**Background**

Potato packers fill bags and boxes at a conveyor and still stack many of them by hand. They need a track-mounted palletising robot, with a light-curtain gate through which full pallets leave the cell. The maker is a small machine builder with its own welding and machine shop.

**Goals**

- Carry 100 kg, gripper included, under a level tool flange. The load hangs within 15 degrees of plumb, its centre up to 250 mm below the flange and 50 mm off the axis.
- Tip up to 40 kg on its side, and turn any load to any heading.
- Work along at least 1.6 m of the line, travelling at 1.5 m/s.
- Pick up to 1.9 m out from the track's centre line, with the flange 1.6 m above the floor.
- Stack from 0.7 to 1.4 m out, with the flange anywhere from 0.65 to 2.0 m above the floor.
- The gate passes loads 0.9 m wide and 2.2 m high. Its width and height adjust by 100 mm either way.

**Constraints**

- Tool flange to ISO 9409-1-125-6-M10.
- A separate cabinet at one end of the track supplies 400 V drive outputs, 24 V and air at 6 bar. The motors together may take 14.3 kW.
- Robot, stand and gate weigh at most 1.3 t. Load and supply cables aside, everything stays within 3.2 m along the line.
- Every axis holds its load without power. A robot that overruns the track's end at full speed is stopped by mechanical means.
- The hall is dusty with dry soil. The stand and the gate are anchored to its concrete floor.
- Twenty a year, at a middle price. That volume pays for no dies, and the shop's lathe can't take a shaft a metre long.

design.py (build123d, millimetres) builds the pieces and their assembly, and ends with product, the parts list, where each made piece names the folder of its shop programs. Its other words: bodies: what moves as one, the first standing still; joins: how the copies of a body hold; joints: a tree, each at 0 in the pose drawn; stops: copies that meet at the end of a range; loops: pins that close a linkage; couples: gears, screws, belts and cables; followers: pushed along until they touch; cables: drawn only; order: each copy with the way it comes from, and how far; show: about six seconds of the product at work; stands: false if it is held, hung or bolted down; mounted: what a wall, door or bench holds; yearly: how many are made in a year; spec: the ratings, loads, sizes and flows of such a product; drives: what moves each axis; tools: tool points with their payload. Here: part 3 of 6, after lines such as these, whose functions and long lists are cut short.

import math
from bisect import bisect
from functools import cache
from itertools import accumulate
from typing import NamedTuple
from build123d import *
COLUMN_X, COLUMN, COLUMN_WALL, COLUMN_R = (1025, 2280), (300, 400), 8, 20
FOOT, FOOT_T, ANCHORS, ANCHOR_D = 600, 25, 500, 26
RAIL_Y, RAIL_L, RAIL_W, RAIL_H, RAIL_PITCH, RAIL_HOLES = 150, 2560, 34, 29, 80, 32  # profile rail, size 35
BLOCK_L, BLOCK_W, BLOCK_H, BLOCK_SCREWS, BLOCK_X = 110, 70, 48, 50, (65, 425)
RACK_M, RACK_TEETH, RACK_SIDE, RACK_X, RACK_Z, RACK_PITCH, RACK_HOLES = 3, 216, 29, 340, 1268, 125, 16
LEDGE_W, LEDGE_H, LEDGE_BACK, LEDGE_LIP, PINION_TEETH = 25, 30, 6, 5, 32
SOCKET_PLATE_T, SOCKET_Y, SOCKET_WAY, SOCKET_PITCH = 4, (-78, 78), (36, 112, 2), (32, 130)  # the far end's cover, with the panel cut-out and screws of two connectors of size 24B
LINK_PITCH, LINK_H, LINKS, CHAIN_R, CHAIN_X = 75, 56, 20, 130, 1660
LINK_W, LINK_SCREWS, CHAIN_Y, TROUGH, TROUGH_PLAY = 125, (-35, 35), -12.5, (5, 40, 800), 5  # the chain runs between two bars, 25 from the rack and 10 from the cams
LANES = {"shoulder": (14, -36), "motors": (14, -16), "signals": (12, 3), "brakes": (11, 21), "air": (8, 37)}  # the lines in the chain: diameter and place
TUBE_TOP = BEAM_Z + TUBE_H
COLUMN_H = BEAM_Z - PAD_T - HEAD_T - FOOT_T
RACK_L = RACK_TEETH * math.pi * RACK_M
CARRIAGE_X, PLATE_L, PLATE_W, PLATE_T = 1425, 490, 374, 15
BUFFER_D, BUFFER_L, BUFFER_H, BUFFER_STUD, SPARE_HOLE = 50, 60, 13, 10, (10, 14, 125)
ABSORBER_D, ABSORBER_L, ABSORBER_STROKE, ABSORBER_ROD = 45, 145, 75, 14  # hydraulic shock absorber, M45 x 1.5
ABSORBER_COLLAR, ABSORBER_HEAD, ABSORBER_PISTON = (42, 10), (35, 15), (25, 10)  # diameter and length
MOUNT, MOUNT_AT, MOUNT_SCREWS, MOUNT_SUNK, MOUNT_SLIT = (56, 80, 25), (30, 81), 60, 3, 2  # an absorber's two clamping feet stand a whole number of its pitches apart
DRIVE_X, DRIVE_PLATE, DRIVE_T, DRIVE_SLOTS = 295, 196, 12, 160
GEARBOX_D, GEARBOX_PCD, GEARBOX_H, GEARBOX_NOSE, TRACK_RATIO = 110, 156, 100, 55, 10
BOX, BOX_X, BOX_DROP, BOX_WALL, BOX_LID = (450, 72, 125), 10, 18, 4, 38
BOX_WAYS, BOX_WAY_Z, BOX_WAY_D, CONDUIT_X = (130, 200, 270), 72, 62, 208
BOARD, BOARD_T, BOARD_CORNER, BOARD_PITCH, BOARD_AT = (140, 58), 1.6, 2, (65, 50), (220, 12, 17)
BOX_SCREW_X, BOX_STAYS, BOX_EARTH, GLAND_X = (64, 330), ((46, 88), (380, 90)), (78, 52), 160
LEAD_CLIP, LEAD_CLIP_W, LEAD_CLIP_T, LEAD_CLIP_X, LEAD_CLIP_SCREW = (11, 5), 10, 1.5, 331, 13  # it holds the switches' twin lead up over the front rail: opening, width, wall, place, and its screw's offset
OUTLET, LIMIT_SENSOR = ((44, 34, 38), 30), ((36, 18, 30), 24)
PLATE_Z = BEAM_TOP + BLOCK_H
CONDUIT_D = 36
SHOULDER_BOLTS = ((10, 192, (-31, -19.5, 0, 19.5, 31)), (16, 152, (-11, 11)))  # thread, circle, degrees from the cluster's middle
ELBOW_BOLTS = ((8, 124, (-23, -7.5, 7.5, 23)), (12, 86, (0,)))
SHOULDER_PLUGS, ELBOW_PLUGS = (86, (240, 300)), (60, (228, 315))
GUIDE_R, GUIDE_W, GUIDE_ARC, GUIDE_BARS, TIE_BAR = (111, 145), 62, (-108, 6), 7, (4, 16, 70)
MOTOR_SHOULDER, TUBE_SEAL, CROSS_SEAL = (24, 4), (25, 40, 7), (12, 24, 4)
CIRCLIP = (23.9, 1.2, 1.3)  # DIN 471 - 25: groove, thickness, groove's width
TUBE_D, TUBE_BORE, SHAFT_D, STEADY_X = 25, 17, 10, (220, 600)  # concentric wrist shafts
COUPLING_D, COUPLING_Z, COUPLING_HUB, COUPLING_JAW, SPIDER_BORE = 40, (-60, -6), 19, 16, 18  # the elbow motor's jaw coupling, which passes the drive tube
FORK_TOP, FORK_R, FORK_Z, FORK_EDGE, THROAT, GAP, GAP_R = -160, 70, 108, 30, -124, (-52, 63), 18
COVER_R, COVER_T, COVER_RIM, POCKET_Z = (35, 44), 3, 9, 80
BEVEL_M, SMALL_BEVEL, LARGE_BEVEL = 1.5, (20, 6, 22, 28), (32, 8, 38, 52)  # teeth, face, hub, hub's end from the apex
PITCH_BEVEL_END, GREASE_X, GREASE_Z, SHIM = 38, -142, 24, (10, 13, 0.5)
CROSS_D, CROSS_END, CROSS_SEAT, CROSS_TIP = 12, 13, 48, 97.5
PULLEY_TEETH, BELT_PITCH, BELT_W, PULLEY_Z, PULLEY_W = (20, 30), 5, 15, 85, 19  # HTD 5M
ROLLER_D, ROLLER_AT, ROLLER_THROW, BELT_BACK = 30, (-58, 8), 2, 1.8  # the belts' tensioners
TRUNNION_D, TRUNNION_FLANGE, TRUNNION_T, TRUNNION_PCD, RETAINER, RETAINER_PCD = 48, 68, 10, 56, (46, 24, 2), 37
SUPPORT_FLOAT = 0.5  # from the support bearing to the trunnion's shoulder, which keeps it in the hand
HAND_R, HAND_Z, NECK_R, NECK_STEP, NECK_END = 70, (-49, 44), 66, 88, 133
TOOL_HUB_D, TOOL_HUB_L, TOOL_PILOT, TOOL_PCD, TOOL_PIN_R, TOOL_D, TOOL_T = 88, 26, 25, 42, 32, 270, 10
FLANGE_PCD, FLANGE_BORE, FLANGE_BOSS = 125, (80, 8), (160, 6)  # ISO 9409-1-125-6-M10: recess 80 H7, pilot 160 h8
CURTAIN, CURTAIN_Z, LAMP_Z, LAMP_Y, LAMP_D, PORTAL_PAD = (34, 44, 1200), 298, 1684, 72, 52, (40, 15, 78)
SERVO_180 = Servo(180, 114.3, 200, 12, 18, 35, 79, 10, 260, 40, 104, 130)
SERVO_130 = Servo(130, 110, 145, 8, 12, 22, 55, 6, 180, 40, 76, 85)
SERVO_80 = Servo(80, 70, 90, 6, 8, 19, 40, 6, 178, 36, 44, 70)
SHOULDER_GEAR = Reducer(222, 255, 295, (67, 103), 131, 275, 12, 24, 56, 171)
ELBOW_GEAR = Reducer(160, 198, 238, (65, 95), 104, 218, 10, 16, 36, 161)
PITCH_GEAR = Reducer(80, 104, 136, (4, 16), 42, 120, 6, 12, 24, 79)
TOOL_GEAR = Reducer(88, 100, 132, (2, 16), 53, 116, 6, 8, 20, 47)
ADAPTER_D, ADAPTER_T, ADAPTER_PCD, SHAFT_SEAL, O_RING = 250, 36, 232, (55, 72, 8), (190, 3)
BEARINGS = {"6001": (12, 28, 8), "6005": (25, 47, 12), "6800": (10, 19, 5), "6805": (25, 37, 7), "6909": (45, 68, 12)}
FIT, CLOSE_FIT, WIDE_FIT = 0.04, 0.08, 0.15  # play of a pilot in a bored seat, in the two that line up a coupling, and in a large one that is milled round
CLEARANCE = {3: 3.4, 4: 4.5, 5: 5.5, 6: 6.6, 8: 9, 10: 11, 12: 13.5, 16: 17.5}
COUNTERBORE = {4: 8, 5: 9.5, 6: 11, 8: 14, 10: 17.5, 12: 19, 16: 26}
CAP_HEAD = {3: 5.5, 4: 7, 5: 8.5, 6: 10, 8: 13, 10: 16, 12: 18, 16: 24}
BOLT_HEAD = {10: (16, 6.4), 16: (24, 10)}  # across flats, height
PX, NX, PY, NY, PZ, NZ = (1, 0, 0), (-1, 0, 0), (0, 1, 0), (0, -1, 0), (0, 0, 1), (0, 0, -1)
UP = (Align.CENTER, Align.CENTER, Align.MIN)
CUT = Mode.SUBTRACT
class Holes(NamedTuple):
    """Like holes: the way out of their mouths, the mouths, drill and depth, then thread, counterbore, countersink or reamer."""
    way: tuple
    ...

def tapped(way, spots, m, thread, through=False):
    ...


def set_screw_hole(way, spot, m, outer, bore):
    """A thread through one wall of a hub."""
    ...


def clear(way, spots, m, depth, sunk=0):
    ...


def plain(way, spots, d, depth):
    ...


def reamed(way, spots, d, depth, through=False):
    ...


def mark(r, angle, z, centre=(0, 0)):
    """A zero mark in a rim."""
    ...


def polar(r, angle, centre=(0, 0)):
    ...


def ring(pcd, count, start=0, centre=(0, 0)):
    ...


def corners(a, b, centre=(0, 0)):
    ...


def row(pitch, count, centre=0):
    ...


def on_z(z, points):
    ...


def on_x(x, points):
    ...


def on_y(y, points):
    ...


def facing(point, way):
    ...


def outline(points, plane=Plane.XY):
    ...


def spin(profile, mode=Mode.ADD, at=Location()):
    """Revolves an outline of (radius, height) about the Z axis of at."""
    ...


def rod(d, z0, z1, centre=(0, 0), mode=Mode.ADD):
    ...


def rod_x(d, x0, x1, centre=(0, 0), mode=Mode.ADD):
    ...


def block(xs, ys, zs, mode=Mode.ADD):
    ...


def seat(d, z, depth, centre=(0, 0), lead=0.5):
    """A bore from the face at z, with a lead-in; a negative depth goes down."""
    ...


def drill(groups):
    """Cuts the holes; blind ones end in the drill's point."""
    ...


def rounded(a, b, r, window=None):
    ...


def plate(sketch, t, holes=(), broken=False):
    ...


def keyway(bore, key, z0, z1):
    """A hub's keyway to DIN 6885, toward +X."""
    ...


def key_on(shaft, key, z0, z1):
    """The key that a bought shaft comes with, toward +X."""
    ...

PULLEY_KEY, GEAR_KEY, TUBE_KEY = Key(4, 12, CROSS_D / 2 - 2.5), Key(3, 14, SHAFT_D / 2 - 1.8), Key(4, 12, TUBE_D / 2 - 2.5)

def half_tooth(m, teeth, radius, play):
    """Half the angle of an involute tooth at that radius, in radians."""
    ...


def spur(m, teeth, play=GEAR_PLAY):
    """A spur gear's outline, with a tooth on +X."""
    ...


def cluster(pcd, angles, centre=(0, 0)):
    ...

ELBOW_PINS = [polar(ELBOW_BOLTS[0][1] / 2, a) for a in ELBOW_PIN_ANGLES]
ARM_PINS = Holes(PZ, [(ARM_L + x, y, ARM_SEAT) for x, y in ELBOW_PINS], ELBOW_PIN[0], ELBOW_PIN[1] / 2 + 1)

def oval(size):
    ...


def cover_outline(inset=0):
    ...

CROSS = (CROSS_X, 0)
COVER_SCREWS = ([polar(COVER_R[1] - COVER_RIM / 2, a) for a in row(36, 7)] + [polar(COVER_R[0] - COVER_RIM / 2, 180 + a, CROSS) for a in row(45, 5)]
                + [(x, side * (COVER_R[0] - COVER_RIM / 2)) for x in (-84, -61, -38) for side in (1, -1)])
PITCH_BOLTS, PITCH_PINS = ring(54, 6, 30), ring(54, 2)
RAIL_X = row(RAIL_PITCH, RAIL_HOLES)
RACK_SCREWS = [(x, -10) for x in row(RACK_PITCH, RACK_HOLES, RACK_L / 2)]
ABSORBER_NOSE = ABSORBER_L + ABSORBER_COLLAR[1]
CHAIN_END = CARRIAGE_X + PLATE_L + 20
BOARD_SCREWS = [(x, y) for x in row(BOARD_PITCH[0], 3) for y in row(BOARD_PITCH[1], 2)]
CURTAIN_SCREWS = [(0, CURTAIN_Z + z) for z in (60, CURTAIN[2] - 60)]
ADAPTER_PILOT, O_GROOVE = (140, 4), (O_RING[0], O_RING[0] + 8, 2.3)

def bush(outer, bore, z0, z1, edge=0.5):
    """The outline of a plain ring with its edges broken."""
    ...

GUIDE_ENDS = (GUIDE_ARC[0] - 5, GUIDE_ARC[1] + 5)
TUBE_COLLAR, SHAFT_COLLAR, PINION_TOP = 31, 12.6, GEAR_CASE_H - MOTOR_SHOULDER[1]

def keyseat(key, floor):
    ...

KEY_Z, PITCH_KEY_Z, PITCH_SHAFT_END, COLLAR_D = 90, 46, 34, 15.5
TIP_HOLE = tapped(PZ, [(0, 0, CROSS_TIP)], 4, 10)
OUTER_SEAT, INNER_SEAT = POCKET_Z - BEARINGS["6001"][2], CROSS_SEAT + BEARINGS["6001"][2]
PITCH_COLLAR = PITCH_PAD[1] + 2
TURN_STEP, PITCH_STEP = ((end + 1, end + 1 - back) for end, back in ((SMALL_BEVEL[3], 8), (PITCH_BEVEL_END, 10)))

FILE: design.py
def shaft_tip():
    r = CROSS_D / 2
    return [(COLLAR_D / 2, OUTER_SEAT), (r, OUTER_SEAT), (r, CROSS_TIP - 0.5), (r - 0.5, CROSS_TIP), (0, CROSS_TIP)]


def cross_profile(step):
    a, r = SHAFT_D / 2, CROSS_D / 2
    return [(0, CROSS_END), (a - 0.5, CROSS_END), (a, CROSS_END + 0.5), (a, step), (r - 0.2, step), (r, step + 0.5), (r, INNER_SEAT), (COLLAR_D / 2, INNER_SEAT), *shaft_tip()]


def pitch_profile():
    r = CROSS_D / 2
    return [(0, PITCH_SHAFT_END), (r - 0.5, PITCH_SHAFT_END), (r, PITCH_SHAFT_END + 0.5), (r, PITCH_COLLAR), (COLLAR_D / 2, PITCH_COLLAR), *shaft_tip()]


def key_place(key, z):
    """The floor of a keyseat in a shaft along Z, toward +X."""
    return Plane((key.floor, 0, z), x_dir=PZ, z_dir=PX).location


def bevel_shaft(step, key_z):
    with BuildPart() as p:
        spin(cross_profile(step))
        for key, z in ((PULLEY_KEY, KEY_Z), (GEAR_KEY, key_z)):
            keyseat(key, key_place(key, z))
        drill([TIP_HOLE])
    return p.part


def make_cross_shaft():
    return bevel_shaft(*TURN_STEP)


def make_pitch_cross_shaft():
    return bevel_shaft(*PITCH_STEP)


def make_pitch_shaft():
    with BuildPart() as p:
        spin(pitch_profile())
        for z in (KEY_Z, PITCH_KEY_Z):
            keyseat(PULLEY_KEY, key_place(PULLEY_KEY, z))
        drill([TIP_HOLE])
    return p.part


TRUNNION_END = -HAND_Z[0] - BEARINGS["6909"][2] - 1
TRUNNION_HOLES = [clear(PZ, on_z(POCKET_Z, ring(TRUNNION_PCD, 6, 30)), 5, TRUNNION_T, 5.3), tapped(PZ, on_z(POCKET_Z, ring(RETAINER_PCD, 3)), 4, 8)]


def trunnion_profile():
    r, flange, bore, way = (TRUNNION_D - 0.02) / 2, TRUNNION_FLANGE / 2, BEARINGS["6001"][1] / 2, RETAINER[1] / 2
    journal, shoulder = (BEARINGS["6909"][0] - 0.02) / 2, SUPPORT_FLOAT - HAND_Z[0]
    return [(way, TRUNNION_END), (journal - 1, TRUNNION_END), (journal, TRUNNION_END + 1), (journal, shoulder), (r, shoulder),
            (r, POCKET_Z - TRUNNION_T), (flange, POCKET_Z - TRUNNION_T), (flange, POCKET_Z), (bore + 0.5, POCKET_Z), (bore, POCKET_Z - 0.5), (bore, CROSS_SEAT), (way, CROSS_SEAT)]


def make_trunnion():
    with BuildPart() as p:
        spin(trunnion_profile())
        drill(TRUNNION_HOLES)
    return p.part


RETAINER_HOLES = clear(PZ, on_z(RETAINER[2], ring(RETAINER_PCD, 3)), 4, RETAINER[2])


def make_bearing_retainer():
    with BuildPart() as p:
        rod(RETAINER[0], 0, RETAINER[2])
        rod(RETAINER[1], 0, RETAINER[2], mode=CUT)
        drill([RETAINER_HOLES])
    return p.part


COVER_HOLES = clear(PZ, on_z(COVER_T, COVER_SCREWS), 3, COVER_T)


def make_wrist_cover():
    return plate(cover_outline(), COVER_T, [COVER_HOLES])


TOOL_SCREWS, TOOL_PIN, TOOL_SPIGOT = ring(TOOL_PCD, 6, 30), [(TOOL_PIN_R, 0)], 4
HUB_HOLES = [clear(PZ, on_z(TOOL_HUB_L, TOOL_SCREWS), 8, TOOL_HUB_L), reamed(PZ, on_z(TOOL_HUB_L, TOOL_PIN), 6, TOOL_HUB_L, True)]
HUB_MARK = mark(TOOL_HUB_D / 2, 90, TOOL_HUB_L / 2)
FLANGE_Z = TOOL_T + FLANGE_BOSS[1]
DISC_FLOOR = FLANGE_Z - FLANGE_BORE[1]
TOOL_HOLES = [Holes(PZ, on_z(DISC_FLOOR, TOOL_SCREWS), CLEARANCE[8], DISC_FLOOR, True, sink=18), reamed(PZ, on_z(DISC_FLOOR, TOOL_PIN), 6, DISC_FLOOR, True),
              tapped(PZ, on_z(FLANGE_Z, ring(FLANGE_PCD, 6, 30)), 10, FLANGE_Z, True), reamed(PZ, on_z(FLANGE_Z, ring(FLANGE_PCD, 1)), 10, FLANGE_Z, True)]


def hub_profile():
    s, r, top = (TOOL_PILOT - FIT) / 2, TOOL_HUB_D / 2, TOOL_HUB_L
    return [(0, -TOOL_SPIGOT), (s - 0.5, -TOOL_SPIGOT), (s, 0.5 - TOOL_SPIGOT), (s, 0), (r - 1, 0), (r, 1), (r, top - 1), (r - 1, top), (s, top),
            (s, top + TOOL_SPIGOT - 0.5), (s - 0.5, top + TOOL_SPIGOT), (0, top + TOOL_SPIGOT)]


def make_tool_hub():
    with BuildPart() as p:
        spin(hub_profile())
        drill([*HUB_HOLES, HUB_MARK])
    return p.part


def disc_profile():
    a, r, boss, bore = TOOL_PILOT / 2, TOOL_D / 2, FLANGE_BOSS[0] / 2, FLANGE_BORE[0] / 2
    return [(a, 0.5), (a + 0.5, 0), (r - 0.5, 0), (r, 0.5), (r, TOOL_T - 0.5), (r - 0.5, TOOL_T), (boss, TOOL_T), (boss, FLANGE_Z - 0.5), (boss - 0.5, FLANGE_Z),
            (bore + 0.5, FLANGE_Z), (bore, FLANGE_Z - 0.5), (bore, DISC_FLOOR), (a, DISC_FLOOR)]


def make_tool_disc():
    with BuildPart() as p:
        spin(disc_profile())
        drill(TOOL_HOLES)
    return p.part


# ================================================================ bought: fasteners and bearings
def hexagon(flats, z0, z1, mode=Mode.ADD):
    extrude(outline(ring(flats / math.cos(math.pi / 6), 6), Plane.XY.offset(z0)), z1 - z0, dir=PZ, mode=mode)


def shank(m, length):
    return [(0, -length), (m / 2 - 0.5, -length), (m / 2, 0.5 - length)]


@cache
def cap_screw(m, length):
    r = CAP_HEAD[m] / 2
    with BuildPart() as p:
        spin([*shank(m, length), (m / 2, 0), (r, 0), (r, 0.9 * m), (r - 0.1 * m, m), (0, m)])
        hexagon(0.8 * m, 0.45 * m, m, CUT)
    return p.part


@cache
def button_screw(m, length):
    r, h = {4: (3.8, 2.2), 5: (4.75, 2.75), 6: (5.25, 3.3)}[m]
    with BuildPart() as p:
        spin([*shank(m, length), (m / 2, 0), (r, 0), (r, 0.15 * h), (0.9 * r, 0.4 * h), (0.45 * r, h), (0, h)])
        hexagon(0.6 * m, 0.4 * h, h, CUT)
    return p.part


@cache
def sunk_screw(m, length):
    with BuildPart() as p:
        spin([*shank(m, length), (m / 2, -0.62 * m), (1.12 * m, 0), (0, 0)])
        hexagon(0.62 * m, -0.44 * m, 0, CUT)
    return p.part


@cache
def set_screw(m, length):
    with BuildPart() as p:
        spin([*shank(m, length), (m / 2, 0), (0, 0)])
        hexagon(m / 2, -0.39 * min(m + 1, length), 0, CUT)
    return p.part

@cache
def bolt(m, length):
    with BuildPart() as p:
        spin([*shank(m, length), (m / 2, 0), (0, 0)])
        hexagon(BOLT_HEAD[m][0], 0, BOLT_HEAD[m][1])
    return p.part


@cache
def flange_bolt(m, length):
    with BuildPart() as p:
        spin([*shank(m, length), (m / 2, 0), (17.5, 0), (17.5, 2.4), (12, 5), (0, 5)])
        hexagon(BOLT_HEAD[m][0], 0, 14.4)
    return p.part


@cache
def washer(bore, outer, t):
    with BuildPart() as p:
        spin([(bore / 2, 0), (outer / 2, 0), (outer / 2, t), (bore / 2, t)])
    return p.part


@cache
def dowel(d, length):
    with BuildPart() as p:
        spin([(0, 0), (0.4 * d, 0), (d / 2, 0.1 * d), (d / 2, length - 0.1 * d), (0.4 * d, length), (0, length)])
    return p.part


@cache
def spring_pin(d, length):
    a, r = 0.3 * d, d / 2
    with BuildPart() as p:
        spin([(a, 0), (r - 0.5, 0), (r, 1.5), (r, length - 1.5), (r - 0.5, length), (a, length)])
        block((0, d), (-0.4, 0.4), (0, length), CUT)
    return p.part


@cache
def circlip():
    groove, t, _ = CIRCLIP
    with BuildPart() as p:
        rod(groove + 5, 0, t, (-0.5, 0))
        block((groove / 2, groove / 2 + 4), (-5, 5), (0, t))
        rod(groove, 0, t, mode=CUT)
        block((0, groove), (-1, 1), (0, t), CUT)
    return p.part


@cache
def nut(m):
    with BuildPart() as p:
        hexagon(1.625 * m, 0, 0.85 * m)
        rod(m, 0, m, mode=CUT)
    return p.part


@cache
def cable_bush(hole, bore, long):
    """A flanged bush that is pushed into a hole, and keeps the cables off its edge."""
    a, b = bore / 2, hole / 2 + 0.04
    with BuildPart() as p:
        spin([(a, 1.5), (b + 2, 1.5), (b + 2, 0), (b, 0), (b, 0.5 - long), (b - 0.5, -long), (a, -long)])
    return p.part


LUG_T, LUG_L = 1.5, 20


@cache
def earth_lug():
    with BuildPart() as p:
        add(washer(6.4, 12, LUG_T))
        block((5, LUG_L), (-2.5, 2.5), (0, LUG_T))
        rod_x(5, 9, LUG_L, (0, 3))
    return p.part


def cable_gland():
    with BuildPart() as p:
        spin([(0, -8), (6, -8), (6, 5.5), (8.4, 5.5), (8.4, 16), (7.9, 18), (6, 22), (0, 22)])
        hexagon(15, 0, 3.5)
        rod(6.5, -8, 22, mode=CUT)
    return p.part


FITTING_THREAD, FITTING_FLOOR, GLAND_THREAD, GLAND_L, GLAND_FLATS = 40, 6, 10, 46, 50  # cable glands M40 x 1.5 to EN 62444
# The lines that each of the box's three glands seals and grips: diameter, and place in its insert
GLANDS = {"Signal gland": {"signals": (12, -8, 0), "air": (8, 3, -8.5), "brakes": (11, 6.5, 5.5), "first switch": (5, -3, 11.5), "second switch": (5, 11.5, -4)},
          "Power gland": {"shoulder": (14, -7.5, 0), "motors": (14, 7.5, 0)},
          "Motor gland": {"shoulder motor": (14, -6, 4), "track motor": (10, 8, -5), "shoulder encoder": (6, 7, 7), "track encoder": (6, -4, -9)}}


def multiple_gland(name):
    r, body = FITTING_THREAD / 2, GLAND_FLATS / 2 - 1
    with BuildPart() as p:
        spin([(0, -GLAND_THREAD), (r, -GLAND_THREAD), (r, 0), (body, 0), (body, GLAND_L - 8), (r - 2, GLAND_L), (0, GLAND_L)])
        for z0, z1 in ((0, 8), (18, GLAND_L - 12)):
            hexagon(GLAND_FLATS, z0, z1)
        for d, *centre in GLANDS[name].values():
            rod(d, -GLAND_THREAD, GLAND_L, centre, CUT)
    return p.part


def conduit_fitting():
    a, b, r = CONDUIT_D / 2 - 3, CONDUIT_D / 2 + 0.2, FITTING_THREAD / 2
    with BuildPart() as p:
        spin([(a, -8), (r, -8), (r, 0), (r + 3, 0), (r + 3, 30), (b, 30), (b, FITTING_FLOOR), (a, FITTING_FLOOR)])
    return p.part


@cache
def bearing(name, outer_ring):
    d, outer, width = BEARINGS[name]
    split = d + 0.32 * (outer - d)
    return washer(split + 0.6, outer, width) if outer_ring else washer(d, split, width)


@cache
def parallel_key(key):
    return plate(oval((key.length, key.w)), key.w)


@cache
def o_ring():
    with BuildPart() as p:
        Torus((O_RING[0] + O_RING[1]) / 2, O_RING[1] / 2)
    return p.part


@cache
def shaft_seal(size):
    """Its open side, at z = 0, faces the grease."""
    a, b, w, k = size[0] / 2, size[1] / 2, size[2], size[2] / 8
    with BuildPart() as p:
        spin([(a, k), (a + 2 * k, k), (a + 3 * k, 6 * k), (b - 2 * k, 6 * k), (b - 2 * k, 0), (b, 0), (b, w), (a + 1.5 * k, w), (a, 3 * k)])
    return p.part


@cache
def buffer(d, length):
    """A buffer between two bonded steel discs, on a stud of M10."""
    with BuildPart() as p:
        spin([*shank(10, BUFFER_STUD), (5, 0), (d / 2, 0), (d / 2, length - 2), (d / 2 - 2, length), (0, length)])
    return p.part


# ================================================================ bought: track
RAIL_HOLES_SUNK = Holes(PZ, on_z(RAIL_H, [(x, 0) for x in RAIL_X]), 9, RAIL_H, True, head=(14, 12))
BLOCK_HOLES = tapped(PZ, on_z(BLOCK_H, corners(BLOCK_SCREWS, BLOCK_SCREWS)), 8, 11)
RACK_HOLES_SUNK = clear(PZ, on_z(RACK_SIDE, RACK_SCREWS), 8, RACK_SIDE, 9)
GEARBOX_HOLES = [clear(PZ, on_z(10, ring(GEARBOX_PCD, 4)), 8, 10), tapped(PZ, on_z(GEARBOX_H, ring(SERVO_130.pcd, 4, 45)), 8, 16)]
PINION_SHAFT, PINION_HUB, PINION_WASHER = (32, 10), (60, 18), (42, 7)
PINION_DROP = PLATE_Z + PLATE_T + DRIVE_T - RACK_Z
SHAFT_TIP = PINION_WASHER[1] + 0.5 - PINION_DROP  # it ends short of the washer, which draws the pinion against the shaft's shoulder
GEARBOX_TIP = tapped(NZ, [(0, 0, SHAFT_TIP)], 10, 22)
WASHER_HOLE = Holes(NZ, [(0, 0, 0)], CLEARANCE[10], PINION_WASHER[1], True, sink=22.4)
MOUNT_HOLES = clear(PX, on_x(MOUNT[0] / 2, [(y, 0) for y in row(MOUNT_SCREWS, 2)]), 8, MOUNT[0], MOUNT_SUNK)


def rail_section(play):
    w, h = RAIL_W / 2 + play, RAIL_H + play
    side = [(w, 0), (w, 9), (w - 4, 13), (w - 4, 18), (w, 22), (w, h - 3), (w - 3, h)]
    return outline(side + [(-y, z) for y, z in side[::-1]], Plane.YZ)


@cache
def rail():
    with BuildPart() as p:
        extrude(rail_section(0), RAIL_L / 2, both=True)
        drill([RAIL_HOLES_SUNK])
    return p.part


@cache
def guide_block():
    with BuildPart() as p:
        block((-40, 40), (-BLOCK_W / 2, BLOCK_W / 2), (7.5, BLOCK_H))
        block((-BLOCK_L / 2, BLOCK_L / 2), (1 - BLOCK_W / 2, BLOCK_W / 2 - 1), (7.5, BLOCK_H - 1))
        extrude(rail_section(0.05), BLOCK_L, both=True, mode=CUT)
        drill([BLOCK_HOLES])
    return p.part


@cache
def absorber_body():
    """It is threaded from its back to the collar, on which the head ends its stroke."""
    r, collar, bore, neck = ABSORBER_D / 2, ABSORBER_COLLAR[0] / 2, ABSORBER_PISTON[0] / 2 + 0.05, ABSORBER_ROD / 2 + 0.05
    floor = ABSORBER_L - ABSORBER_STROKE - 2 * ABSORBER_PISTON[1]
    with BuildPart() as p:
        spin([(0, 0), (r - 1, 0), (r, 1), (r, ABSORBER_L), (collar, ABSORBER_L), (collar, ABSORBER_NOSE), (0, ABSORBER_NOSE)])
        spin([(0, floor), (bore, floor), (bore, ABSORBER_L), (neck, ABSORBER_L), (neck, ABSORBER_NOSE), (0, ABSORBER_NOSE)], CUT)
    return p.part


@cache
def absorber_rod():
    head = ABSORBER_NOSE + ABSORBER_STROKE
    with BuildPart() as p:
        rod(ABSORBER_PISTON[0], ABSORBER_L - ABSORBER_PISTON[1], ABSORBER_L)
        rod(ABSORBER_ROD, ABSORBER_L, head)
        rod(ABSORBER_HEAD[0], head, head + ABSORBER_HEAD[1])
        chamfer(p.edges().sort_by(Axis.Z)[-1], 1)
    return p.part


@cache
def absorber_foot():
    """One of its screws draws the slit shut, and locks the absorber's thread."""
    with BuildPart() as p:
        Box(*MOUNT)
        Hole(ABSORBER_D / 2)
        chamfer(p.edges().filter_by(GeomType.CIRCLE), 0.5)
        Box(MOUNT_SLIT, *MOUNT[1:], align=(Align.CENTER, Align.MIN, Align.CENTER), mode=CUT)
        drill([MOUNT_HOLES])
    return p.part


def rack():
    step, lean = math.pi * RACK_M, math.tan(math.radians(20))
    tip, root = -RACK_SIDE, 2.25 * RACK_M - RACK_SIDE
    a, b = step / 4 - 0.05 - RACK_M * lean, step / 4 - 0.05 + 1.25 * RACK_M * lean
    teeth = [((k + 0.5) * step + dx, y) for k in range(RACK_TEETH) for dx, y in ((-b, root), (-a, tip), (a, tip), (b, root))]
    return plate(outline([(0, 0), (0, root), *teeth, (RACK_L, root), (RACK_L, 0)]), RACK_SIDE, [RACK_HOLES_SUNK])


def track_pinion():
    with BuildPart() as p:
        extrude(spur(RACK_M, PINION_TEETH), RACK_SIDE, dir=PZ)
        rod(PINION_HUB[0], RACK_SIDE, RACK_SIDE + PINION_HUB[1])
        rod(PINION_SHAFT[0] + 0.02, 0, 60, mode=CUT)
        keyway(*PINION_SHAFT, 0, 60)
        rod(PINION_WASHER[0] + 1, 0, PINION_WASHER[1], mode=CUT)
    return p.part


def pinion_washer():
    with BuildPart() as p:
        rod(PINION_WASHER[0], 0, PINION_WASHER[1])
        drill([WASHER_HOLE])
    return p.part


def gearbox_case():
    r = GEARBOX_D / 2
    with BuildPart() as p:
        spin([(0, -GEARBOX_NOSE), (r - 1, -GEARBOX_NOSE), (r, 1 - GEARBOX_NOSE), (r, 0), (88, 0), (88, 10), (r + 3, 10), (r + 3, GEARBOX_H), (0, GEARBOX_H)])
        extrude(Pos(0, 0, GEARBOX_H - 24) * rounded(SERVO_130.side, SERVO_130.side, 16), 24, dir=PZ)
        spin([(0, -60), (25.05, -60), (25.05, -30.05), (45.05, -30.05), (45.05, 40.05), (18.05, 40.05), (18.05, 55.95), (26.05, 55.95), (26.05, 86.05), (18.05, 86.05), (18.05, 120), (0, 120)], CUT)
        seat(SERVO_130.pilot + FIT, GEARBOX_H, -6)
        drill(GEARBOX_HOLES)
    return p.part


def gearbox_output():
    r = PINION_SHAFT[0] / 2
    with BuildPart() as p:
        spin([(0, SHAFT_TIP), (r - 1, SHAFT_TIP), (r, SHAFT_TIP + 1), (r, RACK_SIDE + PINION_HUB[1] - PINION_DROP), (25, RACK_SIDE + PINION_HUB[1] - PINION_DROP), (25, -30), (45, -30), (45, 40), (0, 40)])
        key_on(*PINION_SHAFT, SHAFT_TIP + 2, SHAFT_TIP + 38)
        drill([GEARBOX_TIP])
    return p.part


def gearbox_input():
    with BuildPart() as p:
        spin([(0, 40.5), (18, 40.5), (18, 56), (26, 56), (26, 86), (18, 86), (18, GEARBOX_H - 8), (0, GEARBOX_H - 8)])
        rod(SERVO_130.shaft + 0.02, GEARBOX_H - SERVO_130.shaft_l - 2, GEARBOX_H, mode=CUT)
        keyway(SERVO_130.shaft, SERVO_130.key, GEARBOX_H - SERVO_130.shaft_l - 2, GEARBOX_H)
    return p.part


LINK_BAR, LINK_CLAMP = (LINK_H / 2 + 1, LINK_PITCH - LINK_H / 2 - 1, 6), (20, 14, 26)


@cache
def chain_link(bracket=0):
    """A link of the energy chain; an end link has one cross bar only, on the side that it is screwed down by, and a clamp that grips each line."""
    half, (x0, x1, bar) = LINK_W / 2, LINK_BAR
    with BuildPart() as p:
        for s in (1, -1):
            for x, y0, y1, xs in ((0, half - 6, half, (0, x1)), (LINK_PITCH, half - 12.3, half - 6.3, (x0, LINK_PITCH))):
                spin([(0, y0), (LINK_H / 2, y0), (LINK_H / 2, y1), (0, y1)], at=facing((x, 0, 0), (0, s, 0)))
                block(xs, (s * y0, s * y1), (-LINK_H / 2, LINK_H / 2))
            block((x0, x1), (s * (half - 7), s * (half - 5)), (-LINK_H / 2, LINK_H / 2))
            spin([(0, half - 7), (8, half - 7), (8, half), (0, half)], at=facing((LINK_PITCH, 0, 0), (0, s, 0)))
            spin([(0, half - 6), (8.15, half - 6), (8.15, half), (0, half)], CUT, facing((0, 0, 0), (0, s, 0)))
            if s != -bracket:
                block((x0, x1), (7 - half, half - 7), (s * LINK_H / 2, s * (LINK_H / 2 - bar)))
        if bracket:
            x, (_, long, high) = LINK_PITCH / 2 + bracket * LINK_CLAMP[0], LINK_CLAMP
            block((x - long / 2, x + long / 2), (5 - half, half - 5), (-high / 2, high / 2))
            for d, lane in LANES.values():
                rod_x(d, x - long, x + long, (lane, 0), CUT)
            drill([link_holes(bracket)])
    return p.part


def link_holes(side):
    return clear((0, 0, -side), on_z(side * (LINK_H / 2 - LINK_BAR[2]), [(LINK_PITCH / 2, y) for y in LINK_SCREWS]), 6, LINK_BAR[2])


def chain_pins(travel):
    """Where the chain's pins lie, in x and z, when the carriage has moved by travel."""
    low = TUBE_TOP + LINK_H / 2

    def lay(bend):
        def point(s):
            turn = min(max((s - bend) / CHAIN_R, 0), math.pi)
            return min(s, bend) + CHAIN_R * math.sin(turn) - max(s - bend - math.pi * CHAIN_R, 0), low + CHAIN_R * (1 - math.cos(turn))
        s, pins = CHAIN_X, [point(CHAIN_X)]
        for _ in range(LINKS):
            for _ in range(8):
                s += LINK_PITCH - math.dist(point(s), pins[-1])
            pins.append(point(s))
        return pins

    bend = CHAIN_X + 600
    for _ in range(12):
        bend += (CHAIN_END + travel - lay(bend)[-1][0]) / 2
    return lay(bend)


def chain_slopes(travel):
    pins = chain_pins(travel)
    return [math.degrees(math.atan2(abs(b[1] - a[1]), b[0] - a[0])) for a, b in zip(pins, pins[1:])]


SOCKET_H, SOCKET_INSERT = 40, 16
SOCKET_HOLES = clear(NZ, on_z(-5, corners(*SOCKET_PITCH)), 4, 5)


def base_socket():
    with BuildPart() as p:
        extrude(rounded(43, 140, 4), 5, dir=NZ)
        extrude(rounded(43, 120, 6), SOCKET_H, dir=NZ)
        extrude(rounded(*SOCKET_WAY), SOCKET_INSERT, dir=NZ, mode=CUT)
        drill([SOCKET_HOLES])
    return p.part


# The junction box stands in the carriage plate's coordinates.
BOX_Y = PLATE_W / 2
BOX_CENTRE = (BOX_X + BOX[0] / 2, BOX[2] / 2 - BOX_DROP)
BOX_CORNERS = corners(BOX[0] - 16, BOX[2] - 16, BOX_CENTRE)
BOARD_PLACE = Plane((BOARD_AT[0], BOX_Y + BOARD_AT[1], BOARD_AT[2]), x_dir=NX, z_dir=PY).location
BOX_POSTS = [(BOARD_AT[0] + x, BOARD_AT[2] + z) for x, z in BOARD_SCREWS]
BOX_TOP = BOX[2] - BOX_DROP
CONDUIT_AT, GLAND_AT = (CONDUIT_X, BOX_Y + 30, BOX_TOP), (GLAND_X, BOX_Y + 30, BOX_TOP)
POST_H, STRIP_AT, STRIP_SIZE = 16, (312, 44), (40, 48)
TERMINALS = [10] * 3 + [5] * 15 + [4] * 5  # widths: the shoulder's phases; twelve more phases and three four-way earths; a two-level terminal for each brake
TERMINAL_X = [STRIP_AT[0] + end - w / 2 for end, w in zip(accumulate(TERMINALS), TERMINALS)]
STRIP_POSTS = [(STRIP_AT[0] - 7, STRIP_AT[1]), (STRIP_AT[0] + sum(TERMINALS) + 7, STRIP_AT[1])]
STRIP_HOLES = clear(PY, on_y(BOX_Y + POST_H + 4, STRIP_POSTS), 4, 4)
DISTRIBUTOR, DISTRIBUTOR_AT, DISTRIBUTOR_FOOT = (24, 82, 98), (50, 44), (22, 4, 48)
SIGNAL_PITCH, SIGNAL_DEPTH, SIGNAL_PLUG, SIGNAL_THREAD = 25, 52, (20, 50), (12, 8)  # M12 x 1 to IEC 61076-2-101
DISTRIBUTOR_POSTS = [(DISTRIBUTOR_AT[0] + DISTRIBUTOR_FOOT[0] - 6, z) for z in row(30, 2, DISTRIBUTOR_AT[1])]
DISTRIBUTOR_HOLES = clear(PY, on_y(BOX_Y + POST_H + DISTRIBUTOR_FOOT[1], DISTRIBUTOR_POSTS), 4, DISTRIBUTOR_FOOT[1])
SIGNAL_SOCKETS = [(DISTRIBUTOR_AT[0] + 2, BOX_Y + y, z) for y in row(SIGNAL_PITCH, 2, SIGNAL_DEPTH) for z in row(SIGNAL_PITCH, 4, DISTRIBUTOR_AT[1])]
BOX_HOLES = [clear(PY, on_y(BOX_Y + BOX_WALL, [*((x, PLATE_T / 2) for x in BOX_SCREW_X), *BOX_STAYS, BOX_EARTH]), 6, BOX_WALL), tapped(PY, on_y(BOX_Y + BOX[1], BOX_CORNERS), 4, 12),
             tapped(PY, on_y(BOX_Y + BOARD_AT[1], BOX_POSTS), 3, 8), tapped(PY, on_y(BOX_Y + POST_H, STRIP_POSTS + DISTRIBUTOR_POSTS), 4, 10)]
BOX_ENTRIES = [*(plain(PZ, [p], d, BOX_WALL) for p, d in ((CONDUIT_AT, FITTING_THREAD), (GLAND_AT, 12))), plain(NY, on_y(BOX_Y, [(x, BOX_WAY_Z) for x in BOX_WAYS]), FITTING_THREAD, BOX_WALL)]
LID_HOLES = clear(PY, on_y(BOX_Y + BOX[1] + BOX_LID, BOX_CORNERS), 4, BOX_LID, BOX_LID - 15)


def box_outline(y, inset=0):
    return Plane.XZ.offset(-y) * Pos(*BOX_CENTRE) * rounded(BOX[0] - 2 * inset, BOX[2] - 2 * inset, 8 - inset)


def junction_box():
    with BuildPart() as p:
        extrude(box_outline(BOX_Y), BOX[1], dir=PY)
        extrude(box_outline(BOX_Y + BOX_WALL, BOX_WALL), BOX[1], dir=PY, mode=CUT)
        for points, r, high in ((BOX_CORNERS, 7, BOX[1]), (BOX_POSTS, 3.5, BOARD_AT[1]), (STRIP_POSTS + DISTRIBUTOR_POSTS, 5, POST_H)):
            for x, z in points:
                spin([(0, 1), (r, 1), (r, high), (0, high)], at=facing((x, BOX_Y, z), PY))
        drill(BOX_HOLES + BOX_ENTRIES)
    return p.part


def junction_lid():
    with BuildPart() as p:
        extrude(box_outline(BOX_Y + BOX[1]), BOX_LID, dir=PY)
        extrude(box_outline(BOX_Y + BOX[1], BOX_WALL), BOX_LID - 3, dir=PY, mode=CUT)
        for x, z in BOX_CORNERS:
            spin([(0, 0), (7, 0), (7, BOX_LID - 1), (0, BOX_LID - 1)], at=facing((x, BOX_Y + BOX[1], z), PY))
        drill([LID_HOLES])
    return p.part


def terminal_strip():
    (x0, z), (x1, _), y = *STRIP_POSTS, BOX_Y + POST_H
    with BuildPart() as p:
        block((x0 - 6, x1 + 6), (y, y + 4), (z - 8, z + 8))
        for x, w in zip(TERMINAL_X, TERMINALS):
            block((x - w / 2 + 0.2, x + w / 2 - 0.2), (y, y + STRIP_SIZE[0]), (z - STRIP_SIZE[1] / 2, z + STRIP_SIZE[1] / 2))
        drill([STRIP_HOLES])
    return p.part


def distributor():
    """Encoders, switches and gripper plug in here, each with its screen, well away from the motors' terminals. Its sockets look along the box, so plugs and leads have room."""
    (x, z), y, (d, long) = DISTRIBUTOR_AT, BOX_Y + POST_H, SIGNAL_THREAD
    with BuildPart() as p:
        for (a, b, c), side in ((DISTRIBUTOR, -1), (DISTRIBUTOR_FOOT, 1)):
            block((x, x + side * a), (y, y + b), (z - c / 2, z + c / 2))
        for mouth, *centre in SIGNAL_SOCKETS:
            rod_x(d, x, mouth + long, centre)
        drill([DISTRIBUTOR_HOLES])
    return p.part


@cache
def signal_plug():
    r, long, (d, deep) = SIGNAL_PLUG[0] / 2, SIGNAL_PLUG[1], SIGNAL_THREAD
    with BuildPart() as p:
        spin([(d / 2, 0), (r, 0), (r, long - 12), (r - 3, long), (0, long), (0, deep), (d / 2, deep)])
    return p.part


def sensor(size, holes):
    """A block proximity switch with two screw holes along X, and its cable nose on +X."""
    with BuildPart() as p:
        extrude(rounded(*size[:2], 3), size[2], dir=PZ)
        rod_x(min(size[1] - 3, 20), 0, size[0] / 2 + 6, (0, size[2] / 2))
        drill([holes])
    return p.part


def sensor_holes(size, pitch):
    return clear(PZ, on_z(size[2], ring(pitch, 2)), 4, size[2], 4.5)


LIMIT_HOLES = tapped(NZ, on_z(0, ring(LIMIT_SENSOR[1], 2)), 4, 12)
OUTLET_PORTS = (10, 27)


def gripper_outlet():
    """The lead and the air hose come in on +X; the gripper's plug and hose go into the two sockets on -Y."""
    size = OUTLET[0]
    with BuildPart() as p:
        extrude(rounded(*size[:2], 3), size[2], dir=PZ)
        for z in OUTLET_PORTS:
            rod_x(14, 0, size[0] / 2 + 6, (0, z))
        drill([sensor_holes(*OUTLET), plain(NY, on_y(-size[1] / 2, [(0, z) for z in OUTLET_PORTS]), 11, 10)])
    return p.part


@cache
def conduit_clip():
    """A plastic holder for the ribbed conduit, on one screw."""
    with BuildPart() as p:
        extrude(rounded(28, 28, 3), 14, dir=PZ)
        rod_x(CONDUIT_D + 10, -14, 14, (0, CONDUIT_D / 2 + 14))
        rod_x(CONDUIT_D + 0.4, -14, 14, (0, CONDUIT_D / 2 + 14), CUT)
        block((-14, 14), (-10, 10), (30, 60), CUT)
        drill([CLIP_HOLE])
    return p.part


def lead_clip():
    """A plastic clip that presses a twin lead to the face it is screwed on."""
    (wide, high), sides = LEAD_CLIP, row(LEAD_CLIP_W, 2)
    with BuildPart() as p:
        block((-LEAD_CLIP_SCREW - LEAD_CLIP_W / 2, 0), sides, (0, LEAD_CLIP_T))
        block(row(wide + 2 * LEAD_CLIP_T, 2), sides, (0, high + LEAD_CLIP_T))
        block(row(wide, 2), sides, (0, high), CUT)
        drill([LEAD_CLIP_HOLE])
    return p.part


CLIP_HOLE = clear(PZ, [(0, 0, 15)], 8, 15, 9.5)
LEAD_CLIP_HOLE = clear(PZ, [(-LEAD_CLIP_SCREW, 0, LEAD_CLIP_T)], 4, LEAD_CLIP_T)
GUIDE_HOLES = clear(PZ, on_z(4, [polar(sum(GUIDE_R) / 2, a) for a in GUIDE_ENDS]), 4, 4)


def elbow_chain():
    """A fixed guide on the drum: it takes over the leads from the conduit, which alone crosses the joint."""
    (a, b), (start, end) = GUIDE_R, GUIDE_ARC
    step = (end - start) / GUIDE_BARS

    def arc(r0, r1, z0, z1, first, sweep):
        revolve(Rot(0, 0, first) * outline([(r0, z0), (r1, z0), (r1, z1), (r0, z1)], Plane.XZ), Axis.Z, sweep)

    with BuildPart() as p:
        arc(a + 6, b - 6, 0, 4, start - 9, end - start + 18)
        for k in range(GUIDE_BARS):
            for z in (0, GUIDE_W - 5):
                arc(a, b, z, z + 5, start + k * step + 0.6, step - 1.2)
            for r in (a, b - 4):
                arc(r, r + 4, 1, GUIDE_W - 1, start + (k + 0.5) * step - 2.5, 5)
        arc(a + 6, b - 6, GUIDE_W - 4, GUIDE_W - 1, start, end - start)
        drill([GUIDE_HOLES])
    return p.part


CURTAIN_HOLES = tapped(PY, on_y(0, [(x, z - CURTAIN_Z) for x, z in CURTAIN_SCREWS]), 6, 10)


@cache
def light_curtain():
    with BuildPart() as p:
        extrude(Pos(0, -CURTAIN[1] / 2) * rounded(*CURTAIN[:2], 10), CURTAIN[2], dir=PZ)
        drill([CURTAIN_HOLES])
    return p.part


def muting_lamp():
    r = LAMP_D / 2
    with BuildPart() as p:
        spin([(0, -14), (11, -14), (11, 0), (r, 0), (r, 46), (0, 46)])
        with Locations((0, 0, 46)):
            Sphere(r)
    return p.part


def lamp_nut():
    with BuildPart() as p:
        hexagon(28, 0, 6)
        rod(22, 0, 6, mode=CUT)
    return p.part


# ================================================================ bought: motors and reducers
def motor_holes(m):
    return clear(PZ, on_z(m.flange_t, ring(m.pcd, 4, 45)), m.screw, m.flange_t)


def motor_outline(m):
    """The body is fluted at its corners, to let a key reach the screws."""
    with BuildSketch() as s:
        add(rounded(m.side, m.side, m.side / 5))
        with Locations(*ring(m.pcd + m.screw, 4, 45)):
            Circle(1.55 * m.screw, mode=CUT)
    return s.faces().sort_by(SortBy.AREA)[-1]


def shield(m):
    return 0.08 * m.length


def neck(m):
    """The wrist motors' shafts have a shoulder for their pinions."""
    return MOTOR_SHOULDER[0] if m is SERVO_80 else m.shaft


def rotor_span(m):
    return m.flange_t + 8, m.flange_t + 8 + m.stack


@cache
def motor_stator(m):
    """Its flange face is z = 0, and its shaft points down. The two sockets stand on -X."""
    (low, high), top = rotor_span(m), m.length - shield(m)
    with BuildPart() as p:
        extrude(rounded(m.side, m.side, m.side / 5.5), m.flange_t, dir=PZ)
        extrude(motor_outline(m), top, dir=PZ)
        spin([(0, -3), (m.pilot / 2 - 0.5, -3), (m.pilot / 2, -2.5), (m.pilot / 2, 0), (0, 0)])
        for y in (-m.side / 6, m.side / 6):
            rod_x(m.side / 10 + 12, 0, -m.side / 2 - 18, (y, top - 22))
        a, b, front = m.shaft / 2 + 0.05, m.rotor / 2 + 0.6, neck(m) / 2 + 0.05
        spin([(0, -3), (front, -3), (front, low - 0.05), (b, low - 0.05), (b, high + 0.05), (a, high + 0.05), (a, high + 8), (m.side / 3, high + 8), (m.side / 3, top), (0, top)], CUT)
        drill([motor_holes(m)])
    return p.part


@cache
def motor_rotor(m):
    (low, high), r = rotor_span(m), m.shaft / 2
    with BuildPart() as p:
        spin([(0, -m.shaft_l), (r - 0.5, -m.shaft_l), (r, 0.5 - m.shaft_l), (r, low), (m.rotor / 2, low), (m.rotor / 2, high), (r, high), (r, m.length), (4, m.length), (4, m.length + m.cap / 2), (0, m.length + m.cap / 2)])
        rod(neck(m), -MOTOR_SHOULDER[1], low)
        key_on(m.shaft, m.key, 1 - m.shaft_l, -m.shaft_l / 2 + 4 if m is SERVO_180 else -12)
    return p.part


@cache
def motor_brake(m):
    top = m.length - shield(m)
    with BuildPart() as p:
        extrude(Pos(0, 0, top) * motor_outline(m), shield(m), dir=PZ)
        rod(2 * m.side / 3, rotor_span(m)[1] + 10, top)
        rod(m.shaft + 1, 0, m.length, mode=CUT)
    return p.part


@cache
def motor_encoder(m):
    with BuildPart() as p:
        extrude(Pos(0, 0, m.length) * motor_outline(m) & Pos(0, 0, m.length) * rounded(*[min(m.side - 6, 96)] * 2, 10), m.cap, dir=PZ)
        chamfer(p.faces().sort_by(Axis.Z)[-1].edges(), 1)
        spin([(0, m.length), (m.shaft / 2 + 2, m.length), (m.shaft / 2 + 2, m.length + 2), (4.5, m.length + 2), (4.5, m.length + m.cap / 2 + 1), (0, m.length + m.cap / 2 + 1)], CUT)
    return p.part


def case_holes(g):
    start = {PITCH_GEAR: 15, TOOL_GEAR: 22.5}.get(g, 0)
    return clear(NZ, on_z(g.flange_z[0], ring(g.pcd, g.screws, start)), g.screw, g.flange_z[1] - g.flange_z[0], g.screw + 1)


def arm_threads(bolts):
    return [tapped(NZ, on_z(0, cluster(pcd, angles)), m, 2 * m + 3) for m, pcd, angles in bolts]


def grease_ports(g, pcd, angles):
    """They lie under the plugs in the arm; liquid gasket seals the seat round them."""
    return plain(NZ, on_z(0, [polar(pcd / 2, a) for a in angles]), 8, 0.8 * g.length)


SHOULDER_BACK = tapped(PZ, on_z(SHOULDER_GEAR.length, ring(ADAPTER_PCD, 8, 22.5)), 8, 16)
OUTPUT_HOLES = {SHOULDER_GEAR: [*arm_threads(SHOULDER_BOLTS), grease_ports(SHOULDER_GEAR, *SHOULDER_PLUGS)],
                ELBOW_GEAR: [*arm_threads(ELBOW_BOLTS), grease_ports(ELBOW_GEAR, *ELBOW_PLUGS), ARM_PINS._replace(way=NZ, spots=on_z(0, ELBOW_PINS))],
                PITCH_GEAR: [tapped(NZ, on_z(0, PITCH_BOLTS), 8, 15), reamed(NZ, on_z(0, PITCH_PINS), 6, 12)],
                TOOL_GEAR: [tapped(NZ, on_z(0, TOOL_SCREWS), 8, 15), reamed(NZ, on_z(0, TOOL_PIN), 6, 9), plain(NZ, [(0, 0, 0)], TOOL_PILOT, TOOL_SPIGOT + 1)]}
TOOL_NOSE, TOOL_STEP_D = ((68, TOOL_GEAR.length + 20), (32, TOOL_GEAR.length + 44)), 14
TOOL_FACE = NECK_END + TOOL_GEAR.flange_z[1]


def carrier(g, play):
    """The outline of a reducer's output, which its main bearings hold by a collar."""
    r, back = g.output / 2 + play, 0.8 * g.length + play
    collar = (g.output + g.case) / 4 - 2 + play
    return [(r, -play), (r, 0.4 * g.length - play), (collar, 0.4 * g.length - play), (collar, 0.62 * g.length + play), (r, 0.62 * g.length + play), (r, back)]


def crank(g, play):
    """The outline of a reducer's input."""
    r, z = g.input / 2 + play, 0.8 * g.length
    return [(r, (2 if g is PITCH_GEAR else 0.3 * g.length) - play), (r, z + 1.5 - play), (r + 4, z + 1.5 - play), (r + 4, z + 4.5 + play), (r, z + 4.5 + play), (r, g.length + play)]


@cache
def reducer_case(g):
    (f0, f1), r = g.flange_z, g.case / 2
    with BuildPart() as p:
        spin([(0, min(10, f0)), (r, min(10, f0)), (r, g.length - 1), (r - 1, g.length), (0, g.length)])
        rod(g.flange, f0, f1)
        spin([(0, -0.05), *carrier(g, 0.05), (0, 0.8 * g.length + 0.05)], CUT)
        if g is TOOL_GEAR:
            for d, z in TOOL_NOSE:
                rod(d, g.length, z)
            rod(TOOL_STEP_D + 0.1, g.length, TOOL_FACE, mode=CUT)
        spin([(0, crank(g, 0.05)[0][1]), *crank(g, 0.05), (0, g.length + 0.05)], CUT)
        if g is SHOULDER_GEAR:
            rod(ADAPTER_PILOT[0], g.length - ADAPTER_PILOT[1] - 1, g.length, mode=CUT)
        drill([case_holes(g), *[SHOULDER_BACK] * (g is SHOULDER_GEAR)])
    return p.part


@cache
def reducer_output(g):
    with BuildPart() as p:
        spin([(0, 0), *carrier(g, 0), (0, 0.8 * g.length)])
        rod(g.input + 1, 0 if g is PITCH_GEAR else 0.3 * g.length - 1, g.length, mode=CUT)
        drill(OUTPUT_HOLES[g])
    return p.part

@cache
def reducer_input(g):
    with BuildPart() as p:
        spin([(0, crank(g, 0)[0][1]), *crank(g, 0), (0, g.length)])
        if g is SHOULDER_GEAR:
            # The adapter's seal runs on this hub, so the motor comes off without opening the grease.
            deep, top, r = g.length + ADAPTER_T - SERVO_180.shaft_l - 2, g.length + ADAPTER_T - 4, SHAFT_SEAL[0] / 2
            spin([(0, g.length), (r, g.length), (r, top - 3), (r - 1.5, top), (0, top)])
            rod(SERVO_180.shaft + 0.02, deep, top, mode=CUT)
            keyway(SERVO_180.shaft, SERVO_180.key, deep, top)
        elif g is ELBOW_GEAR:
            rod(SERVO_130.shaft, g.length, g.length + COUPLING_HUB + 1)
            key_on(SERVO_130.shaft, SERVO_130.key, g.length + 2, g.length + COUPLING_HUB)
        elif g is PITCH_GEAR:
            rod(CROSS_D + 0.02, 0, g.length, mode=CUT)
            keyway(CROSS_D, PULLEY_KEY.w, 0, g.length)
        else:
            tip = TOOL_FACE - CROSS_END
            rod(SHAFT_D, g.length, tip)
            rod(TOOL_STEP_D, g.length, TOOL_FACE - TURN_STEP[0])
            key_on(SHAFT_D, GEAR_KEY.w, tip - GEAR_KEY.length - 1.5, tip - 1.5)
    return p.part


JAW_R, JAW_ANGLE, COUPLING_SCREW = 12.5, 30, (-15, COUPLING_HUB / 2)
COUPLING_HOLES = [Holes(PY, on_y(COUPLING_D / 2, [COUPLING_SCREW]), CLEARANCE[4], COUPLING_D / 2, True, head=(COUNTERBORE[4], COUPLING_D / 2 - 5)), tapped(NY, on_y(-COUPLING_D / 2, [COUPLING_SCREW]), 4, COUPLING_D / 2 - 1, True)]


def jaws(r, angles, span, z):
    for a in angles:
        revolve(Rot(0, 0, a - span / 2) * outline([(r, z), (COUPLING_D / 2, z), (COUPLING_D / 2, z + COUPLING_JAW), (r, z + COUPLING_JAW)], Plane.XZ), Axis.Z, span)


@cache
def coupling_hub():
    """Keyed, and slit so that its screw clamps it on the shaft; with the screw it swings 45 across."""
    with BuildPart() as p:
        spin(bush(COUPLING_D, SERVO_130.shaft, 0, COUPLING_HUB))
        jaws(JAW_R, row(90, 4, 157.5), JAW_ANGLE, COUPLING_HUB - 0.5)
        keyway(SERVO_130.shaft, SERVO_130.key, 0, COUPLING_HUB)
        block((-COUPLING_D, 0), (-1, 1), (0, COUPLING_HUB), CUT)
        drill(COUPLING_HOLES)
    return p.part


def coupling_spider():
    with BuildPart() as p:
        spin(bush(2 * JAW_R - 0.4, SPIDER_BORE, 0, COUPLING_JAW, 0.3))
        jaws(JAW_R - 0.5, row(45, 8, 157.5), 45 - JAW_ANGLE, 0)
    return p.part


# ================================================================ bought: bevel gears and belts
def bevel_set_screw(gear, bore):
    hub, end = (gear[2], gear[3]) if bore > SHAFT_D or gear is SMALL_BEVEL else (SMALL_BEVEL[2], PITCH_BEVEL_END)
    return set_screw_hole(PX, (hub / 2, 0, end - (8 if bore > SHAFT_D else 5)), 5 if bore > SHAFT_D else 4, hub, bore)


@cache
def bevel_gear(gear, bore):
    """A mitre gear with its apex at the origin and a tooth on +X; its collar bears on a step or a bearing, and its set screw on its key."""
    teeth, face = gear[:2]
    screw = bevel_set_screw(gear, bore)
    hub, end = screw.spots[0][0], gear[3] if bore > SHAFT_D or gear is SMALL_BEVEL else PITCH_BEVEL_END
    r0, c = BEVEL_M * teeth / 2, math.sqrt(0.5)
    small, virtual = 1 - face * c / r0, teeth / c
    cone = lambda h, f=1: (f * (r0 + h * c), f * (r0 - h * c))
    back, front, a = cone(-1.25 * BEVEL_M - 1.5), cone(-1.25 * BEVEL_M - 1, small), bore / 2 + 0.01
    collar = (TUBE_COLLAR if bore > SHAFT_D else SHAFT_COLLAR) / 2
    heights = [BEVEL_M * k for k in (-1.25, -0.6, 0, 0.55, 1.3)]
    gaps = [math.pi / teeth - half_tooth(BEVEL_M, virtual, BEVEL_M * virtual / 2 + h, 0.14) / c for h in heights]
    edge = [(cone(h), side * g) for side, order in ((-1, 1), (1, -1)) for h, g in list(zip(heights, gaps))[::order]]
    points = [Vector(r * math.cos(g), r * math.sin(g), z) for (r, z), g in edge]
    ends = [Wire.make_polygon([v * (f * 2 * r0 / (v.X + v.Z)) for v in points]) for f in (small - 0.06, 1.04)]
    gap = Solid.make_loft(ends, ruled=True)
    with BuildPart() as p:
        spin([(a, front[1]), front, cone(BEVEL_M, small), cone(BEVEL_M), back, (hub, back[1]), (hub, end), (collar, end), (collar, end + 1), (a, end + 1)])
        add([Rot(0, 0, 360 * (k + 0.5) / teeth) * gap for k in range(teeth)], mode=CUT)
        keyway(bore, (TUBE_KEY if bore > SHAFT_D else GEAR_KEY).w, 0, end + 1)
        drill([screw])
    return p.part


def pulley_r(teeth):
    return teeth * BELT_PITCH / 2 / math.pi - 0.57


@cache
def pulley(teeth):
    r, a, top = pulley_r(teeth), CROSS_D / 2 + 0.01, PULLEY_Z + PULLEY_W
    with BuildPart() as p:
        spin([(a, POCKET_Z), (8.5, POCKET_Z), (8.5, PULLEY_Z), (r + 3, PULLEY_Z), (r + 3, PULLEY_Z + 1.5), (r, PULLEY_Z + 1.5), (r, top - 1.5), (r + 3, top - 1.5), (r + 3, top),
              (9, top), (9, CROSS_TIP + 0.5), (a, CROSS_TIP + 0.5)])
        with Locations(*on_z(PULLEY_Z + 1.5, ring(2 * r - 1, teeth))):
            Cylinder(1.5, PULLEY_W - 3, align=UP, mode=CUT)
        keyway(CROSS_D, PULLEY_KEY.w, POCKET_Z, top)
    return p.part


@cache
def belt():
    """Round both pulleys, and with its back round the tensioner's roller."""
    wheels = [(CROSS, pulley_r(PULLEY_TEETH[0])), ((0, 0), pulley_r(PULLEY_TEETH[1])), (ROLLER_AT, -ROLLER_D / 2 - BELT_BACK)]
    spans = list(zip(wheels, wheels[1:] + wheels[:1]))
    headings = [math.degrees(math.atan2(b[1] - a[1], b[0] - a[0]) + math.asin((ra - rb) / math.dist(a, b))) for (a, ra), (b, rb) in spans]

    def loop(out):
        edges = []
        for ((a, ra), (b, rb)), heading, following in zip(spans, headings, headings[1:] + headings[:1]):
            meets = polar(rb + out, heading - 90, b)
            edges += [Edge.make_line(polar(ra + out, heading - 90, a), meets), Edge.make_tangent_arc(meets, polar(1, heading), polar(rb + out, following - 90, b))]
        return Wire(edges)

    return plate(Pos(0, 0, PULLEY_Z + (PULLEY_W - BELT_W) / 2) * Face(loop(BELT_BACK), [loop(0)]), BELT_W)


ROLLER_Z, ROLLER_HUB = (PULLEY_Z + 1, PULLEY_Z + PULLEY_W - 1), (18, FORK_Z - 1)
ROLLER_HOLE = clear(PZ, [(ROLLER_THROW, 0, ROLLER_HUB[1])], 6, ROLLER_HUB[1] - POCKET_Z, 6)


@cache
def tensioner_hub():
    """A ring spanner on its top turns it about its screw, which lies off its centre, and holds it while that is tightened."""
    with BuildPart() as p:
        rod(ROLLER_HUB[0], POCKET_Z, ROLLER_HUB[1])
        rod(ROLLER_HUB[0] + 3, POCKET_Z, ROLLER_Z[0] - 0.2)
        hexagon(ROLLER_HUB[0] + 1, ROLLER_Z[1] + 0.2, ROLLER_HUB[1])
        drill([ROLLER_HOLE])
    return p.part


@cache
def tensioner_roller():
    with BuildPart() as p:
        spin(bush(ROLLER_D, ROLLER_HUB[0] + 0.1, *ROLLER_Z))
    return p.part


# ================================================================ where things stand
def frame_at(origin, x, z):
    return Plane(origin, x_dir=x, z_dir=z).location


ORIGIN, HERE = (0, 0, 0), Location()
FLIP, BACK = frame_at(ORIGIN, PX, NZ), frame_at(ORIGIN, NY, NX)
COLUMNS = [Pos(x, 0, 0) for x in COLUMN_X]
HEADS = [c * Pos(0, 0, FOOT_T + COLUMN_H) for c in COLUMNS]
